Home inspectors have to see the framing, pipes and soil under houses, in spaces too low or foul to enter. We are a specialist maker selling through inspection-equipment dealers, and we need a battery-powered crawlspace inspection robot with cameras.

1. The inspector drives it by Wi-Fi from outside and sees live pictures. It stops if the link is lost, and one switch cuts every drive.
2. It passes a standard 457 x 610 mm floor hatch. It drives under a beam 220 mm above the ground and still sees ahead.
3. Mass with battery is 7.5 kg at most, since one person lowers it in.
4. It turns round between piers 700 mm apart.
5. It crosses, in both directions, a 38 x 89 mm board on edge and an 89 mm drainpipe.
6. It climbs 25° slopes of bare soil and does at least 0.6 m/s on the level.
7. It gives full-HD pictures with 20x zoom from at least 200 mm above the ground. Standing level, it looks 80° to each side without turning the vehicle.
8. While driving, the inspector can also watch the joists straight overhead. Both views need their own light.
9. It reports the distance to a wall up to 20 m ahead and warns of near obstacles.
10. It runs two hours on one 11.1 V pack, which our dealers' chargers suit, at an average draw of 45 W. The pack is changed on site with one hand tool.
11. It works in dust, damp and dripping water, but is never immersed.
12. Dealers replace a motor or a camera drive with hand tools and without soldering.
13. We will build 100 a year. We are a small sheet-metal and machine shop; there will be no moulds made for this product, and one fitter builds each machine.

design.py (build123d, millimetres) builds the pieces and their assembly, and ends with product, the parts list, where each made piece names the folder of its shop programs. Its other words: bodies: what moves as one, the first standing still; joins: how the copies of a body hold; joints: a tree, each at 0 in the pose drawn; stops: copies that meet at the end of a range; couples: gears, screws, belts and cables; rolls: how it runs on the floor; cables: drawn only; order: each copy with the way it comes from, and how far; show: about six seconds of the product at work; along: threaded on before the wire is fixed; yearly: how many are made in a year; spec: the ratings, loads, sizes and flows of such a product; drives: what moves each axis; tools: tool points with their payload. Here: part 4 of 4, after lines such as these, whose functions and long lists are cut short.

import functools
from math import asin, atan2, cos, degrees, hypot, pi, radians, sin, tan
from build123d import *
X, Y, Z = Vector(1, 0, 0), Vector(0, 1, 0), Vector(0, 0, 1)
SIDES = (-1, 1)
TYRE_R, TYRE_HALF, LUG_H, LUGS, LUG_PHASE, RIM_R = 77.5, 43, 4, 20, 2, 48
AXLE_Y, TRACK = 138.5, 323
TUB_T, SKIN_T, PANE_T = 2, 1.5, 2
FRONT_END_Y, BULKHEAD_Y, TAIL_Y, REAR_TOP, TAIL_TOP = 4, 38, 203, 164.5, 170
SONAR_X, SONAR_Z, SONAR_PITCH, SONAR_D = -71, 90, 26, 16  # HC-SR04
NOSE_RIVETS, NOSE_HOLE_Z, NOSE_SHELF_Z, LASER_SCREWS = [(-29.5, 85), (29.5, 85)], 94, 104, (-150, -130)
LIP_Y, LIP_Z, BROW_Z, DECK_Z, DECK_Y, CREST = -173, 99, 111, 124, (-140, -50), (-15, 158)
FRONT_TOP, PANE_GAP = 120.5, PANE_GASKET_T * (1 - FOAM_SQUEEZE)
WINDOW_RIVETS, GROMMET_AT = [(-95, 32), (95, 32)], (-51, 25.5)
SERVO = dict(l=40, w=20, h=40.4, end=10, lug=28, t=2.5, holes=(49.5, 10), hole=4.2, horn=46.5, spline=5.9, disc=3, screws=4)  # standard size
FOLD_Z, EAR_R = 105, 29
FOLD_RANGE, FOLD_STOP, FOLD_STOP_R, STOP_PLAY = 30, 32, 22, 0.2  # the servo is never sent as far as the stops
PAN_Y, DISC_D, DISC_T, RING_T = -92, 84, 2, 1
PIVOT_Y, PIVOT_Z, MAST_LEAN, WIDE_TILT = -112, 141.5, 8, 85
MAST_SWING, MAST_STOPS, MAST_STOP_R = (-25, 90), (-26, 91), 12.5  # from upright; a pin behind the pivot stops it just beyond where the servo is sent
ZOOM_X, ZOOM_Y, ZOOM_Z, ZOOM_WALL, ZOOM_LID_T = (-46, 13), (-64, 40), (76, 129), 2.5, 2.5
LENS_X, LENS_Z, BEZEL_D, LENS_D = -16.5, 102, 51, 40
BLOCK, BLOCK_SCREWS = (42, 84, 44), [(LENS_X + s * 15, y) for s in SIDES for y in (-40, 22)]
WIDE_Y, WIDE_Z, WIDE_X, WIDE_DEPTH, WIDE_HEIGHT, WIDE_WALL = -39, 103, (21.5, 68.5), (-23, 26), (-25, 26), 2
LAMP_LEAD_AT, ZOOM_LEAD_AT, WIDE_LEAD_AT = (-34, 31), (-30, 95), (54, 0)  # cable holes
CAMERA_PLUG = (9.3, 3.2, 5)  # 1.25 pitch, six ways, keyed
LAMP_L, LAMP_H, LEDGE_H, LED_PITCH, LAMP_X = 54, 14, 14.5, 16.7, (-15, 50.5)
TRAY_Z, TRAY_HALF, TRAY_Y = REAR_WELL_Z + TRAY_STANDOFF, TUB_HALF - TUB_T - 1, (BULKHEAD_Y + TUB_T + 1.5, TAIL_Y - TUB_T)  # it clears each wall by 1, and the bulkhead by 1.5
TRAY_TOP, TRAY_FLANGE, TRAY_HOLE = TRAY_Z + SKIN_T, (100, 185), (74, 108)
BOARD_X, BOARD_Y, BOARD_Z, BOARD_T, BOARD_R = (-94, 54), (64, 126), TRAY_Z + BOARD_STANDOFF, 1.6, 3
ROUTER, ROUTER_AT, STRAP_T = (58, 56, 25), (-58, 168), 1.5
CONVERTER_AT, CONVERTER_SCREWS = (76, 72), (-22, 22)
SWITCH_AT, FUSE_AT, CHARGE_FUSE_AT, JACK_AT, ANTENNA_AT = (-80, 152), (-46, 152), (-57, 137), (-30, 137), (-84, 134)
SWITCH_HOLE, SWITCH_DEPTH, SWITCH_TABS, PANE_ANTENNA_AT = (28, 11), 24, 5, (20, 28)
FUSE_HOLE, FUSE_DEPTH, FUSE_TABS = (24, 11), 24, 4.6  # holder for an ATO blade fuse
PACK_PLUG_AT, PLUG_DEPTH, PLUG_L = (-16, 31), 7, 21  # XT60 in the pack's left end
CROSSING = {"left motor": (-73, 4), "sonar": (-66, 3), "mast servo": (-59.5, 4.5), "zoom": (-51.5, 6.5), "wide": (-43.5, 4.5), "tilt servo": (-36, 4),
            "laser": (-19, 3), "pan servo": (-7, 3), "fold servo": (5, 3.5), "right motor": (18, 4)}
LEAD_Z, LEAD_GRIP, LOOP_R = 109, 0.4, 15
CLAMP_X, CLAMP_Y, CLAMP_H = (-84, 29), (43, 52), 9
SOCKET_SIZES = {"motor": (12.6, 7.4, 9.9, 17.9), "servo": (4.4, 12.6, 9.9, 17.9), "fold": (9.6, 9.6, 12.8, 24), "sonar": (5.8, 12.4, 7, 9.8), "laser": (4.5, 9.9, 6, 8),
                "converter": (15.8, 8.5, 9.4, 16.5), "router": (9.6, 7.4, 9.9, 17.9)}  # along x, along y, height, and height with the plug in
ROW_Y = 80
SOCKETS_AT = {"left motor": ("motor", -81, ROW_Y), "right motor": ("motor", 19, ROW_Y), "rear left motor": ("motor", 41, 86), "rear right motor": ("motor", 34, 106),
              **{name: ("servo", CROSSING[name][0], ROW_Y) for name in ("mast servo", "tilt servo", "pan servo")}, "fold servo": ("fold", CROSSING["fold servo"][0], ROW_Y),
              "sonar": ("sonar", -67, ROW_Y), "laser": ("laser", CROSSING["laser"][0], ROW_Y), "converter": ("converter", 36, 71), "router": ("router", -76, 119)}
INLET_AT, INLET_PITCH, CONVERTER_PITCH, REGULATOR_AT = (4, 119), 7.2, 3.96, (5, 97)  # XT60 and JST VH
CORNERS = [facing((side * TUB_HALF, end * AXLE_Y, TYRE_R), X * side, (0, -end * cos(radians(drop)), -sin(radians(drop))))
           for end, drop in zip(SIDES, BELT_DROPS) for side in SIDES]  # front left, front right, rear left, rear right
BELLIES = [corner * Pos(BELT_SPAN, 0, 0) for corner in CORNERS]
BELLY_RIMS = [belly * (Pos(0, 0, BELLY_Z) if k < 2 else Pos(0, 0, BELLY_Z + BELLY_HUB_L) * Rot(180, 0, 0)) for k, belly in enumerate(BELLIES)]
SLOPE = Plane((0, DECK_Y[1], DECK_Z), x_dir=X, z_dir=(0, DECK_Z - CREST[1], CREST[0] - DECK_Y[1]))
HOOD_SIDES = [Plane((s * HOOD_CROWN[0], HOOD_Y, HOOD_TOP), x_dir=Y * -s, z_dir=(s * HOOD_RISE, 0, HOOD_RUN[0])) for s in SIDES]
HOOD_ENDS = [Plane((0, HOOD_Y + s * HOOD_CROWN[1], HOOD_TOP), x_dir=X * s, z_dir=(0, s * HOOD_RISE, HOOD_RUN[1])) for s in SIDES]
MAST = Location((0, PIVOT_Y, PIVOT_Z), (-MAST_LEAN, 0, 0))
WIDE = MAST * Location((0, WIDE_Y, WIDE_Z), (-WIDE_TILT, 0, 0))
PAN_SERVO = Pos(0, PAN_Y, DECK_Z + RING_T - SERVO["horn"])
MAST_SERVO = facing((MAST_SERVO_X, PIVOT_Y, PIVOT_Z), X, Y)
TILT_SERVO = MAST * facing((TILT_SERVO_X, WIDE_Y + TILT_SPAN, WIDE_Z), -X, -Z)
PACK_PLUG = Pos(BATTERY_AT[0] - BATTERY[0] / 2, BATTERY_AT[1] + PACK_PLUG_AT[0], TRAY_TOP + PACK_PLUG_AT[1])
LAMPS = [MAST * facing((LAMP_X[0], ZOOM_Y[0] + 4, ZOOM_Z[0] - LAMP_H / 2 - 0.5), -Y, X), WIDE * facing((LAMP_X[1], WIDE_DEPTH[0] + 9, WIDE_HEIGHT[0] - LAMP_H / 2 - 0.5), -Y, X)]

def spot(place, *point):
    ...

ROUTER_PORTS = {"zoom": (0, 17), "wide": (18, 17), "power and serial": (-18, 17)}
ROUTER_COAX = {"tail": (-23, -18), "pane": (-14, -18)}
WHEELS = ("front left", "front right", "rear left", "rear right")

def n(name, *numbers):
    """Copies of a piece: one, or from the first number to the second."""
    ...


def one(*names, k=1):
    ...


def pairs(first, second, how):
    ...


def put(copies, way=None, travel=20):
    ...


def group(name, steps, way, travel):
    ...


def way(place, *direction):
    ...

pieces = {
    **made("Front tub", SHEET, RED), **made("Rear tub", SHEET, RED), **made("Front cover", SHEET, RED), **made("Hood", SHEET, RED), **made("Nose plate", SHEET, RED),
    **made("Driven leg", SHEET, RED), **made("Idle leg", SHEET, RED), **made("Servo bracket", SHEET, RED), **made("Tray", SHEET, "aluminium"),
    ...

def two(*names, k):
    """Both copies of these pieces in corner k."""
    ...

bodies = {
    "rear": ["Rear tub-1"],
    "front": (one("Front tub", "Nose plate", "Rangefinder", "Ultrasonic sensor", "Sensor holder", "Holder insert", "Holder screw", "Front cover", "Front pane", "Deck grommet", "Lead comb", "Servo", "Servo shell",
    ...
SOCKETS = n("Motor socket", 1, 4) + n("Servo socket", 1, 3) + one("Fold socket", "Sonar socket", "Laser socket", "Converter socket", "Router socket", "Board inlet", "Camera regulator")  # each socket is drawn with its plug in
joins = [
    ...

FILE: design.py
    *pairs(SOCKETS + n("Motor driver", 1, 4), n("Controller board"), "solder"), *pairs(n("Driver sink", 1, 4), n("Motor driver", 1, 4), "glue"),

    *pairs(one("Battery strap", "Router strap"), one("Battery", "Router"), "tie"),
    *pairs(n("Pack plug"), n("Battery"), "press"),  # its sprung pins hold it, and it pulls out by hand
    *pairs(n("Hub pulley", 1, 4), n("Hub", 1, 4), "glue"),  # the flats carry the torque
    *[[f"Hub bearing outer-{k}", f"Hub-{(k + 1) // 2}", "press"] for k in range(1, 9)],
    *[[f"Belly bearing outer-{k}", f"Drive plate-{(k + 1) // 2}", "press"] for k in range(1, 9)],
    *pairs(n("Tilt bearing outer", 1, 2), n("Wide housing"), "glue"),
    # Glasses, transducers, LEDs and caps are parts of bought units and come fitted, not glued on in the shop
    *pairs(one("Zoom glass", "Wide glass"), one("Zoom camera", "Wide camera"), "glue"), *pairs(n("Transducer", 1, 2), n("Ultrasonic sensor"), "glue"),
    *pairs(n("LED", 1, 3) + n("Lamp cap", 1, 2), n("Lamp strip", 1), "glue"), *pairs(n("LED", 4, 6) + n("Lamp cap", 3, 4), n("Lamp strip", 2), "glue"),
    *pairs(n("Belly tyre", 1, 4), n("Belly rim", 1, 4), "glue"), *pairs(n("Tyre", 1, 4), n("Rim", 1, 4), "glue"),
]

# The controller keeps the head 3 or more off the tyres, the nose and the hood: beyond 40 of mast tilt it holds the pan at 0, and beyond 90 the camera tilt at 85 or less.
# Below -5 of fold it holds the mast tilt at 0 or more and the pan at +45 or less, since further round the wide camera and its lamp stand before the hood's right corner.
# It brings the head inside these limits first, and only then lets the fold go on.
joints = [
    {"name": "fold", "type": "hinge", "on": "rear", "moves": "front", "at": [0, 0, FOLD_Z], "axis": [1, 0, 0], "range": [-FOLD_RANGE, FOLD_RANGE]},  # plus arches the body over a ridge, minus sets it down on its belly wheels
    *[{"name": f"{name} wheel", "type": "hinge", "on": name.split()[0], "moves": f"{name} wheel", "at": list(corner.position), "axis": [1, 0, 0]} for name, corner in zip(WHEELS, CORNERS)],
    *[{"name": f"{name} belly wheel", "type": "hinge", "on": name.split()[0], "moves": f"{name} belly wheel", "at": list(belly.position), "axis": [1, 0, 0]} for name, belly in zip(WHEELS, BELLIES)],
    {"name": "pan", "type": "hinge", "on": "front", "moves": "turntable", "at": [0, PAN_Y, DECK_Z], "axis": [0, 0, 1], "range": [-90, 90]},
    {"name": "mast tilt", "type": "hinge", "on": "turntable", "moves": "mast", "at": [0, PIVOT_Y, PIVOT_Z], "axis": [1, 0, 0], "range": [MAST_LEAN + end for end in MAST_SWING]},
    {"name": "camera tilt", "type": "hinge", "on": "mast", "moves": "wide camera", "at": list(WIDE.position), "axis": [1, 0, 0], "range": [WIDE_TILT - 100, WIDE_TILT + 20]},
    {"name": "servo pulley", "type": "hinge", "on": "mast", "moves": "servo pulley", "at": list(TILT_SERVO.position), "axis": [1, 0, 0]},
]


# Order of assembly

def corner_steps(k):
    out = way(CORNERS[k - 1], 0, 0, 1)
    belly = n("Belly bearing outer", 2 * k - 1, 2 * k), n("Belly bearing inner", 2 * k - 1, 2 * k)
    side = way(CORNERS[k - 1], 1, 0, 0)
    return [
        put(one("Gearmotor", "Motor shaft", k=k), -out, 26), put(n("Drive shaft", k), out), put(two("Hub set screw", k=k), side, 6),
        put(n("Spindle", k), out, 60), put(n("Motor screw", 4 * k - 3, 4 * k) + n("Spindle screw", k), out),  # the bore centres the motor before its screws go in
        *group(f"hub {k}", [put(n("Hub", k)), put(n("Hub pulley", k), -out), put(one("Hub bearing outer", "Hub bearing inner", k=2 * k - 1), out, 35), put(n("Hub spacer", k), out, 30),
                            put(one("Hub bearing outer", "Hub bearing inner", k=2 * k), out)], out, 55),
        put(n("Hub clip", k), out, 10), put(n("Wheel flange", k), out), put(n("Flange screw", 4 * k - 3, 4 * k), out),
        *group(f"drive plate {k}", [put(n("Drive plate", k)), put([belly[0][1], belly[1][1]], -out, 35), put(n("Belly spacer", k), -out, 30), put([belly[0][0], belly[1][0]], -out)], out, 35),
        put(two("Plate washer", k=k), out), put(two("Plate screw", k=k), out),
        *group(f"belly wheel {k}", [put(n("Belly rim", k)), put(n("Belly tyre", k), way(BELLY_RIMS[k - 1], 0, 0, 1)), put(n("Belly shaft", k), out, 35), put(n("Belly washer", k), -out), put(n("Belly screw", k), -out, 30)], -out, 50),
        put(n("Belly shim", k), out, 25), put(n("Belly pulley", k), out, 25), put(n("Pulley set screw", k), side, 8),
        {"put": n("Drive belt", k), "in_place": "wound"},  # an endless belt: it is looped over the hub and, with the drive plate slid in, over the small pulley's flange; the plate is then drawn out and clamped
        put(n("Nip guard", k), out), put(n("Nip guard screw", k), out),
    ]


def wheel_steps(k):
    out = way(CORNERS[k - 1], 0, 0, 1)
    return [put(one("Tyre", "Tyre foam", "Rim", k=k), out, 70), put(n("Wheel washer", k), out, 45), put(n("Wheel screw", k), out, 60)]


def servo_steps(k, place):
    """A servo with its horn screwed on."""
    up = way(place, 0, 0, 1)
    return [put(one("Servo", "Servo shell", "Servo output", k=k)), put(n("Horn", k), up), put(n("Horn screw", k), up)]


def both_sides(name, count, sign=1, travel=15):
    return [put(n(name, 1, count), -X * sign, travel), put(n(name, count + 1, 2 * count), X * sign, travel)]


MAST_UP, MAST_BACK, WIDE_BACK = way(MAST, 0, 0, 1), way(MAST, 0, 1, 0), way(WIDE, 0, 1, 0)
head_steps = [
    put(n("Zoom housing")), put(n("Insert", 1, 4), -MAST_UP), put(n("Insert", 5, 6), MAST_UP), put(n("Insert", 7, 8) + n("Axle insert"), X),
    put(one("Zoom camera", "Zoom glass"), MAST_BACK, 110), put(n("Camera screw", 1, 4), -MAST_UP), put(n("Zoom lid"), MAST_BACK), put(n("Lid screw", 1, 4) + n("Zoom grommet"), MAST_BACK),
    put(n("Lamp strip") + n("LED", 1, 3) + n("Lamp cap", 1, 2), -MAST_BACK),
    put(one("Driven leg", "Idle leg"), -MAST_UP), put(n("Head screw", 1, 4), -MAST_UP), put(n("Leg pad"), X, 10),
    *group("tilt drive", [
        put(n("Servo bracket")), *group("tilt servo", servo_steps(3, TILT_SERVO), X, 25), put(n("Tilt servo screw", 1, 4), X), put(n("Tilt servo nut", 1, 4), -X, 8),
        put(n("Servo pulley"), -X), put(n("Pulley screw", 1, 4), -X, 35)], X, 30),
    put(n("Bracket screw", 1, 2), X), put(n("Axle shim", 1), X),
    *group("wide housing", [put(n("Wide housing")), put(one("Tilt bearing outer", "Tilt bearing inner"), -X), put(n("Axle spacer"), X, 16), put(one("Tilt bearing outer", "Tilt bearing inner", k=2), X, 8),
                            put(n("Lamp strip", 2) + n("LED", 4, 6) + n("Lamp cap", 3, 4), -WIDE_BACK), put(n("Cable tie"), way(WIDE, 0, 0, -1)), put(n("Wide grommet"), WIDE_BACK)], X, 20),
    put(n("Axle shim", 2), X, 45), put(n("Axle screw"), X, 70), put(n("Axle plug"), X),
    {"put": n("Tilt belt"), "in_place": "wound"},  # an endless belt: it is laid round both pulleys before bracket and axle are screwed on, and the bracket slid back
    *group("wide camera", [put(n("Wide lid")), put(one("Wide camera", "Wide glass"), WIDE_BACK, 60), put(n("Wide camera screw", 1, 2), WIDE_BACK, 45), put(n("Lens hood"), -WIDE_BACK)], -WIDE_BACK, 50),
    put(n("Wide lid screw", 1, 4), WIDE_BACK), put(n("Belt guard"), -MAST_BACK, 60), put(n("Guard screw", 1, 2), MAST_UP),
]
cover_steps = [
    put(n("Front cover")), put(n("Pan standoff", 1, 2), Z), put(n("Front pane"), -SLOPE.z_dir, 20), put(n("Pane rivet", 3, 4), SLOPE.z_dir), put(n("Deck grommet"), SLOPE.z_dir), put(n("Cover gasket", 1, 2), -Z, 30),
    put(n("Pan hub"), -Z, 30), put(n("Thrust ring"), Z), put(n("Pan disc"), Z),
    *group("mast foot", [put(n("Mast foot")), put(n("Pivot nut"), -X), put(n("Mast stop"), X, 8)], Z, 20), put(n("Pan hub screw", 1, 3), Z),
    *group("pan servo", [*servo_steps(1, PAN_SERVO), put(n("Pan grommet", 1, 2), -Z, 10), put(n("Pan sleeve", 1, 2), Z, 10)], -Z, 30), put(n("Disc screw", 1, 4), Z), put(n("Pan washer", 1, 2), -Z), put(n("Pan servo screw", 1, 2), -Z),
    *group("mast servo", servo_steps(2, MAST_SERVO)[:2], X, 35), put(n("Mast servo screw", 1, 4), X), put(n("Mast servo nut", 1, 4), -X, 8), put(n("Lead guide"), Z, 45), put(n("Guide screw"), -X),
    *group("head", head_steps, MAST_UP, 50), put(n("Leg screw", 1, 4) + n("Horn screw", 2), X), put(n("Pivot bush"), -X), put(n("Pivot screw"), -X),
]
front_steps = [
    put(n("Front tub")), *both_sides("Cover standoff", 2, -1), *both_sides("Plate nut", 2, -1), *both_sides("Wall nut", 2, -1), put(n("Fold standoff", 1, 4), X, 30), put(n("Hatch nut", 1, 2), Y), *both_sides("Hinge bush", 1),
    put(n("Lead comb"), Y),
    *group("sensor", [put(n("Sensor holder")), put(n("Holder insert"), -Y), put(n("Ultrasonic sensor") + n("Transducer", 1, 2), Y), put(n("Sensor screw", 1, 2), Y)], Y, 15), put(n("Holder screw"), -Y),
    *corner_steps(1), *corner_steps(2),
    *group("rangefinder", [put(n("Nose plate")), put(n("Rangefinder"), -Z), put(n("Rangefinder screw", 1, 2), Z)], Z, 45), put(n("Nose rivet", 1, 2), -Y),
    {"group": "fold servo", "steps": [put(one("Fold servo", "Fold servo shell", "Fold servo output")), put(n("Fold horn"), X), put(n("Horn screw", 4), X), put(n("Fold grommet", 1, 4), -X, 10), put(n("Fold sleeve", 1, 4), -X, 10)]},
    {"put": ["@fold servo"], "path": [[-2, 0, 0], [0, 0, 75]]}, put(n("Fold servo screw", 1, 4), -X), put(n("Servo hatch"), -Y), put(n("Hatch screw", 1, 2), -Y),
]
tray_steps = [
    put(n("Tray")), put(n("Tray nut", 1, 2), -Y), put(n("Board standoff", 1, 5) + n("Clamp standoff", 1, 3) + n("Converter nut", 1, 2) + n("Tray grommet"), -Z), put(n("Lead saddle"), Z),
    *group("board", [put(n("Controller board")), put(SOCKETS + n("Motor driver", 1, 4), Z), put(n("Driver sink", 1, 4), Z)], Z, 30), put(n("Board screw", 1, 5), Z), put(one("Router", "Converter"), Z, 30), put(n("Converter screw", 1, 2), Z),
    {"put": n("Router strap"), "in_place": "threaded"}, put(n("Tab bumper", 1, 2), X), put(n("Flange bumper", 1, 2), -X),
]
hood_steps = [
    put(n("Hood")), *[put(n(name, k), -facet.z_dir) for name in ("Pane gasket", "Hood pane") for k, facet in enumerate(HOOD_SIDES, 1)], put(n("Badge pane"), -HOOD_ENDS[0].z_dir), put(n("Blank gasket"), -Z), put(n("Lidar blank"), -Z),
    put(n("Hood rivet", 1, 4), HOOD_SIDES[0].z_dir), put(n("Hood rivet", 5, 8), HOOD_SIDES[1].z_dir), put(n("Pane rivet", 1, 2), HOOD_ENDS[0].z_dir), put(n("Blank screw", 1, 4), Z), put(n("Blank nut", 1, 4), -Z),
    *[put(n("Hood gasket", k), -facet.z_dir) for k, facet in enumerate(HOOD_SIDES, 1)],
    put(n("Pane antenna"), -HOOD_SIDES[0].z_dir),
]
order = [
    put(n("Rear tub")), *both_sides("Hood standoff", 2, -1), *both_sides("Arm nut", 3, -1), *[put(two(name, k=k), X * side) for name in ("Plate nut", "Wall nut") for k, side in ((3, 1), (4, -1))],
    put(n("Tray standoff", 1, 2), -Z), put(one("Cable seal", "Bulkhead gasket"), -Y), put(n("Tail gasket"), Y),
    *corner_steps(3), *corner_steps(4),
    *group("tray", tray_steps, Z, 100), put(n("Tray screw", 3, 4), Y), put(n("Tray screw", 1, 2), Z),
    put(one("Main switch", "Fuse holder", "Charge fuse holder", "Charging socket", "Tail antenna"), Y, 35), put(n("Fuse nut"), -Y, 30), put(n("Socket nut", 1), -Y, 14), {"put": n("Socket nut", 2), "path": [[0, -6, 0], [0, 0, 3], [0, -22, 0], [0, 0, 50]]},
    *group("front body", front_steps, -Y, 60),
    *group("left arm", [put(n("Hinge arm", 1)), put(n("Stop pin"), X)], -X, 20), put(n("Hinge arm", 2), X),
    *both_sides("Arm screw", 3), put(n("Coupling screw", 1, 6), X, 25),  # the horn's holes are seen through the arm's, and folding the body by hand brings them in line
    *group("front cover", cover_steps, Z, 90), *both_sides("Cover screw", 2),
    put(n("Lead clamp"), Z), put(n("Clamp screw", 1, 3), Z),  # with the body fully arched, so that the leads keep their slack
    put(n("Battery"), Z, 90), put(n("Pack plug"), -X, 10),
    {"put": n("Battery strap"), "in_place": "threaded"},  # it is threaded before the tray goes in, and only closed now
    *group("hood", hood_steps, Z, 60), *both_sides("Hood screw", 2),
    *wheel_steps(1), *wheel_steps(2), *wheel_steps(3), *wheel_steps(4),
]

# Supply: the 3S pack gives 11.1 V (12.6 V charged), 35 A at most, through its plug, a 30 A ATO blade fuse in a 40 A holder and the 30 A main switch (which cuts every drive) to the XT60 on the board.
#   Pack rail, 26.8 A with every drive at its limit (14 + 8 + 3.7 + 1.1); each branch has a fuse on the board that suits its lead and plug:
#     four bridge drivers, 5 A fuse each, to the gearmotors by the six-core motor leads (power cores 0.5 mm2), which also bring 5 V to the Hall encoders and their pulses back;
#       each driver holds its motor to 3.5 A (5.8 A stall), shuts down when hot and has its own enable, so that a wheel whose encoder stands is switched off alone;
#     the fold servo (8 A stall) through a 7 A fuse, a shunt and a high-side switch, by its lead of 0.75 mm2: from 3 A the controller stops driving it on and backs it off,
#       and at 5 A for a second the current monitor opens the switch by itself, and keeps it open until it is reset;
#     the converter (3.7 A), 5 A fuse; the camera regulator, 2 A resettable fuse; the 5 V regulator, 1 A fuse.
#   12 V rail, 1.5 A, from the camera regulator, whatever the pack's charge: the router (0.17 A), and by its passive PoE both cameras and their lamps (0.58 A).
#   6 V rail, 10 A, from the converter: pan, mast and camera-tilt servos (2.3 A stall each), each by its own lead with its pulse line.
#   5 V rail, 2 A, from the board's regulator: microcontroller, the four encoders (3.5 V at least), ultrasonic sensor (trigger, echo) and rangefinder (serial line).
#     Dividers bring the echo and the rangefinder's serial output down to 3.3 V.
#   3.3 V rail, 0.3 A, from a linear regulator: the level shifter for the encoders' pulses, inertial sensor, current monitor and the drivers' current reference.
#   The cameras reach the router by Ethernet, the router the microcontroller by the serial pair in its supply lead; the zoom block switches both lamps (12 V, 0.12 A).
#   The router has one antenna outside on the tail, toward the operator, and one behind the left pane; the controller stops the drives when the link is lost.
#   The charging socket lies on the pack's side of the switch, behind the main fuse and a 5 A fuse of its own.
#   Each camera lead has a plug at both ends: the small one is fed through the deck and into the housing, and the slit grommets then close round the lead.
#   Sockets that take the same plug have the same pin-out: motors Micro-Fit 2 x 3, small servos Micro-Fit 1 x 3, router Micro-Fit 2 x 2, fold servo Mini-Fit 2 x 2,
#     converter JST VH, ultrasonic sensor JST XH, rangefinder JST PH. All stand upright, and their leads come down into them from a loop behind the clamp.

def lead(d, finish, *points):
    return {"d": d, "finish": finish, "through": [[body, list(Vector(at)), list(Vector(heading).normalized())] for body, at, heading in points]}


def on(body, place, at, heading):
    return body, spot(place, *at), way(place, *heading)


def service_loop(name):
    """From the clamp a lead swings up and back in an open loop, and comes down into its plug."""
    lane, x = CROSSING[name][0], SOCKETS_AT[name][1]
    swing = pi - asin((ROW_Y - CLAMP_Y[1] - LOOP_R) / (2 * LOOP_R))
    rising = [(CLAMP_Y[1] + LOOP_R * sin(a), LEAD_Z + LOOP_R * (1 - cos(a)), a) for a in (swing / 3, 2 * swing / 3, swing)]
    falling = [(ROW_Y - LOOP_R * (1 + sin(a)), LEAD_Z + LOOP_R * (1 - 2 * cos(swing) + cos(a)), a) for a in (pi / 2, pi / 6, -pi / 6, -pi / 2)]
    points = rising + falling
    drift = (x - lane) / (len(points) - 1)
    return [("rear", (lane + drift * k, y, z), (drift / LOOP_R if 0 < k < len(points) - 1 else 0, cos(a), sin(a))) for k, (y, z, a) in enumerate(points)] + [plug(name)]


def across_hinge(name, *points):
    """A lead from a unit in front, through comb, seal and clamp, to its socket on the board or its port on the router."""
    x, d = CROSSING[name]
    clamped = [("rear", (x, y, LEAD_Z), Y) for y in CLAMP_Y]
    if name in ROUTER_PORTS:
        port = (ROUTER_AT[0] + ROUTER_PORTS[name][0], ROUTER_AT[1] - ROUTER[1] / 2 - 4, TRAY_TOP + ROUTER_PORTS[name][1])
        return lead(d, "black rubber", *points, *clamped, ("rear", (x, 68, 115.5), (0, 1, 1)), ("rear", (x, 94, 130), Y), ("rear", port, Y))
    return lead(d, "black rubber", *points, *clamped, *service_loop(name))


def low(name):
    """Where a lead lies loose in the front body, before the hinge."""
    return "front", (CROSSING[name][0], -42, FOLD_Z), Y


def sag(name):
    """A lead from the deck hangs down to the hinge's axis, with slack for the arched body."""
    return "front", (CROSSING[name][0], -9, FOLD_Z + 5), (0, 1, -0.38)


def in_grommet(u, v):
    return on("front", SLOPE.location, (GROMMET_AT[0] + u, GROMMET_AT[1] + v, -SKIN_T - PANE_T / 2), (0, 0, -1))


def plug(name):
    kind, x, y = SOCKETS_AT[name]
    return "rear", (x, y, BOARD_Z + BOARD_T + SOCKET_SIZES[kind][3]), -Z


def coax(name):
    x, y = ROUTER_COAX[name]
    return "rear", (ROUTER_AT[0] + x, ROUTER_AT[1] + y + 4, TRAY_TOP + ROUTER[2] + 4), -Y


def lamp_pair(s, finish):
    first = [on("mast", MAST, (LAMP_LEAD_AT[0] + s * 0.9, ZOOM_Y[0] + ZOOM_WALL + 2 + BLOCK[1], 90), (0, 1, -0.3)), on("mast", MAST, (LAMP_LEAD_AT[0] + s * 0.9, LAMP_LEAD_AT[1], 79), (0, 0, -1)),
             on("mast", MAST, (-38 + s * 0.9, 15, 70), (0, -1, 0)), on("mast", MAST, (-49 + s * 0.9, -52, 70), (0, -1, 0)), on("mast", LAMPS[0], (-LAMP_L / 2, s * 0.9, 1.8), (1, 0, 0))]
    # a loop under the wide housing pays out as that camera looks down
    slack = [on("mast", MAST, (x, y, 63.5 + s * 0.9), heading) for x, y, heading in ((18, -55, Y), (24.5, -47.5, X), (31, -55, -Y))]
    link = [on("mast", LAMPS[0], (LAMP_L / 2, s * 0.9 - 4, 1.8), (1, 0, 0)), *slack,
            on("wide camera", WIDE, (30 + s * 0.85, 8, WIDE_HEIGHT[0] - 1.7), (0, -1, 0)),
            on("wide camera", WIDE, (19 + s * 0.85, -9, WIDE_HEIGHT[0] - 7), (-0.2, -1, 0)), on("wide camera", LAMPS[1], (-LAMP_L / 2, s * 0.9, 1.8), (1, 0, 0.3))]
    return [lead(1.5, finish, *first), lead(1.5, finish, *link)]


def on_fuse(side, heading):
    return "rear", (FUSE_AT[0] + side * FUSE_TABS, TAIL_Y - FUSE_DEPTH, FUSE_AT[1]), heading


def on_inlet(side):
    return "rear", (INLET_AT[0] + side * INLET_PITCH / 2, INLET_AT[1], BOARD_Z + BOARD_T + 24), -Z


cables = [
    across_hinge("left motor", ("front", (-34, -119.5, 88), (0, 1, 1)), ("front", (-50, -92, 98), (-0.6, 0.8, 0)), low("left motor")),
    across_hinge("right motor", ("front", (34, -119.5, 88), (0.6, 1, 0.8)), ("front", (42, -91, 95), (-0.1, 1, 0.1)), low("right motor")),
    across_hinge("sonar", ("front", (SONAR_X, -154, 97), (0, 1, 0.2)), ("front", (SONAR_X, -100, 108), Y), low("sonar")),
    across_hinge("laser", ("front", (-12, -126, NOSE_HOLE_Z), (-1, 0.3, 0)), ("front", (-32, -100, 97), Y), low("laser")),
    across_hinge("pan servo", ("front", (-10, PAN_Y, 82), -X), ("front", (-23, -82, 93), (0, 1, 0.8)), low("pan servo")),
    across_hinge("fold servo", ("front", (40, -48.5, 108), -Y), ("front", (23, -64, 110), -X), low("fold servo")),
    across_hinge("zoom", on("mast", MAST, (ZOOM_LEAD_AT[0], 24.5 + CAMERA_PLUG[2], ZOOM_LEAD_AT[1]), Y), on("mast", MAST, (ZOOM_LEAD_AT[0], ZOOM_Y[1], ZOOM_LEAD_AT[1]), Y),
                 ("mast", (-39, -37, 209), (-0.4, 0, -0.9)), ("mast", (-53, -57, 189), (-0.4, -0.7, -0.1)),
                 ("front", (-93, -100, 159), (-0.9, 0, -0.7)), ("front", (-114, -78, 147), (-0.1, 1, 0.1)), ("front", (-80, -50, 157), (0.8, -0.1, 0)), in_grommet(-1.5, -3.9), sag("zoom")),
    across_hinge("mast servo", ("turntable", (-13, PIVOT_Y - SERVO["end"], PIVOT_Z - 3), (0.3, -1, 0.3)), ("turntable", (3, -134, 162), (0.2, 0.3, 1)), ("turntable", (-11, -97, 181), (-0.7, 0.7, 0)),
                 ("front", (-88, -87, 151), (-0.9, 0.1, -0.45)), ("front", (-107, -64, 141), (0, 1, 0)), ("front", (-99, -42, 153), (0.6, 0.3, 0.75)), ("front", (-73, -43, 165), (1, 0, -0.1)), in_grommet(-4.6, 2.2), sag("mast servo")),
    across_hinge("wide", on("wide camera", WIDE, (WIDE_LEAD_AT[0], CAMERA_PLUG[2] - 9, WIDE_LEAD_AT[1]), Y), on("wide camera", WIDE, (WIDE_LEAD_AT[0], WIDE_DEPTH[1], WIDE_LEAD_AT[1]), Y),
                 ("mast", (88, -100, 197), (0.4, 1, 0)), ("mast", (60, -48, 200), (-1, 0.2, 0.2)), ("front", (-62, -55, 185), (-0.3, -0.1, -1)), in_grommet(0, 5), sag("wide")),
    across_hinge("tilt servo", on("mast", TILT_SERVO, (SERVO["l"] - SERVO["end"], 0, 3.5), X), ("mast", (90, -65, 182), (0.3, 0.7, -0.3)), ("mast", (66, -36, 189), (-0.7, 0, 0.4)), ("front", (-38, -52, 172), (-0.7, 0.15, -0.7)), in_grommet(4.6, 1.2), sag("tilt servo")),
    lead(4, "black rubber", ("rear", (-34, 114.5, 76), -Y), ("rear", (-15, 96, 76), X), ("rear", (52, 103, 76), X), ("rear", (TRAY_HOLE[0], TRAY_HOLE[1] - 2.5, TRAY_Z), Z), ("rear", (60, 96, 148), (-1, -0.7, 0)), plug("rear left motor")),
    lead(4, "black rubber", ("rear", (34, 114.5, 76), (0.5, -1, 0)), ("rear", (56, 104, 81), (1, 0, 0.2)), ("rear", (TRAY_HOLE[0], TRAY_HOLE[1] + 2.5, TRAY_Z), Z), ("rear", (54, 109, 150), -X), plug("rear right motor")),
    lead(4, "black rubber", ("rear", (CONVERTER_AT[0] - 3, CONVERTER_AT[1], TRAY_TOP + 18), Z), ("rear", (55, 71.5, 142), -X), plug("converter")),
    lead(3, "black rubber", ("rear", (ROUTER_AT[0] + ROUTER_PORTS["power and serial"][0], ROUTER_AT[1] - ROUTER[1] / 2 - 2, TRAY_TOP + 21.5), Z), ("rear", (-76, 128.5, 135.5), -Y), plug("router")),
    # antennas
    lead(1.8, "black rubber", ("rear", (ANTENNA_AT[0], TAIL_Y - 6, ANTENNA_AT[1]), -Y), coax("tail")),
    lead(1.8, "black rubber", on("rear", HOOD_SIDES[0].location, (PANE_ANTENNA_AT[0] - 3, PANE_ANTENNA_AT[1], -SKIN_T - PANE_GAP - PANE_T - 1.9), -X), ("rear", (-60, 90, 160), (1, 0, -1)), ("rear", (-48, 142, 168), Y),
         ("rear", (-63, 160, 162), (-1, 0.2, -0.6)), ("rear", (-72, 163, 140), (0, 0, -1)), coax("pane")),  # the loop lets the hood be laid aside
    # pack's plug, fuse, switch and board, silicone wire of 2.5 mm2 (32 A)
    lead(3, "red rubber", on("rear", PACK_PLUG, (PLUG_DEPTH - PLUG_L, INLET_PITCH / 2, 0), -X), ("rear", (-45, 158, 143), (-0.2, 0.6, 0.75)), on_fuse(1, Y)),
    lead(3, "red rubber", on_fuse(-1, -Y), ("rear", (-63, 167, FUSE_AT[1]), -X), ("rear", (SWITCH_AT[0] + SWITCH_TABS, TAIL_Y - SWITCH_DEPTH, SWITCH_AT[1]), Y)),
    lead(3, "red rubber", ("rear", (SWITCH_AT[0] - SWITCH_TABS, TAIL_Y - SWITCH_DEPTH, SWITCH_AT[1]), -Y), ("rear", (-58, 122, 148), (1, -0.4, 0)), ("rear", (-14, INLET_AT[1] - 2, 149), X), on_inlet(-1)),
    lead(3, "black rubber", on("rear", PACK_PLUG, (PLUG_DEPTH - PLUG_L, -INLET_PITCH / 2, 0), -X), ("rear", (-49, 135, 144), (0, -0.7, 0.7)), ("rear", (-34, 124, 156), (1, -0.2, 0.2)), ("rear", (-10, 121, 157), X), on_inlet(1)),
    # charging socket and its fuse, 0.75 mm2
    lead(1.6, "red rubber", ("rear", (JACK_AT[0] - 1.5, TAIL_Y - 13, JACK_AT[1]), -Y), ("rear", (-46, 167, CHARGE_FUSE_AT[1]), -X), ("rear", (CHARGE_FUSE_AT[0], TAIL_Y - 26, CHARGE_FUSE_AT[1]), Y)),
    lead(1.6, "red rubber", ("rear", (CHARGE_FUSE_AT[0], TAIL_Y - 20, CHARGE_FUSE_AT[1] + 5.4), Z), ("rear", (FUSE_AT[0] - FUSE_TABS - 0.4, TAIL_Y - 20, FUSE_AT[1]), X)),
    lead(1.6, "black rubber", ("rear", (JACK_AT[0] + 1.5, TAIL_Y - 13, JACK_AT[1]), -Y), ("rear", (-28, 154, 145), -Y), on("rear", PACK_PLUG, (-11, -INLET_PITCH / 2, 4), -Z)),
    *lamp_pair(-1, "#a82232 rubber"), *lamp_pair(1, "black rubber"),
]

product = {
    "name": "Crawlspace inspection crawler",
    "yearly": 100,
    "pieces": pieces,
    "bodies": bodies,
    "joins": joins,
    "joints": joints,
    "stops": [*[{"joint": "fold", "at": s * FOLD_STOP, "between": one("Stop pin", "Front tub")} for s in SIDES],
              *[{"joint": "mast tilt", "at": MAST_LEAN + end, "between": one("Mast stop", "Idle leg")} for end in MAST_STOPS]],
    "couples": [*[{"follows": f"{name} belly wheel", "drive": f"{name} wheel", "between": one("Belly pulley", "Hub pulley", k=k), "belt": f"Drive belt-{k}"} for k, name in enumerate(WHEELS, 1)],
                {"follows": "servo pulley", "drive": "camera tilt", "between": one("Servo pulley", "Wide housing"), "belt": "Tilt belt-1"}],
    "rolls": {"along": [0, -1, 0], "wheels": [[f"{name} wheel", f"Tyre-{k}"] for k, name in enumerate(WHEELS, 1)]},
    "drives": [
        # the gearmotor would stall at 3.3 N m, more than its gearhead's 2.45; its driver holds it to 3.5 A, which is 2.0 N m, and brakes by shorting it
        *[{"joint": f"{name} wheel", "by": one("Gearmotor", "Motor shaft", k=k), "rated": 1.0, "peak": 2.0, "speed": 550} for k, name in enumerate(WHEELS, 1)],
        {"joint": "fold", "by": one("Fold servo", "Fold servo output"), "rated": 5, "peak": 14.7, "speed": 60},
        *[{"joint": joint, "by": one("Servo", "Servo output", k=k), "rated": 0.8, "peak": 2.4, "speed": speed} for k, (joint, speed) in enumerate((("pan", 120), ("mast tilt", 90), ("camera tilt", 120)), 1)],
    ],
    "tools": [{"on": "Zoom housing-1", "at": list(spot(MAST, LENS_X, ZOOM_Y[0], LENS_Z)), "payload_kg": 0}],  # the head carries only its cameras
    "cables": cables,
    "order": order,
    "show": [
        {"move": {"roll": 300, "camera tilt": WIDE_TILT}, "seconds": 1.5},
        {"light": True, "seconds": 0.3},
        {"move": {"pan": 60}, "seconds": 0.8},
        {"move": {"pan": -60, "camera tilt": 0}, "seconds": 1.2},
        {"move": {"pan": 0, "fold": -20}, "seconds": 1},
        {"move": {"fold": 0, "mast tilt": MAST_LEAN + 90}, "seconds": 1.3},
        {"move": {"mast tilt": 0, "roll": 0}, "seconds": 1.3},
    ],
    "spec": {"size": [TRACK + 2 * TYRE_HALF, 432, None], "grams": 6500, "volts": 11.1, "watts": 45, "run_hours": 2},
}
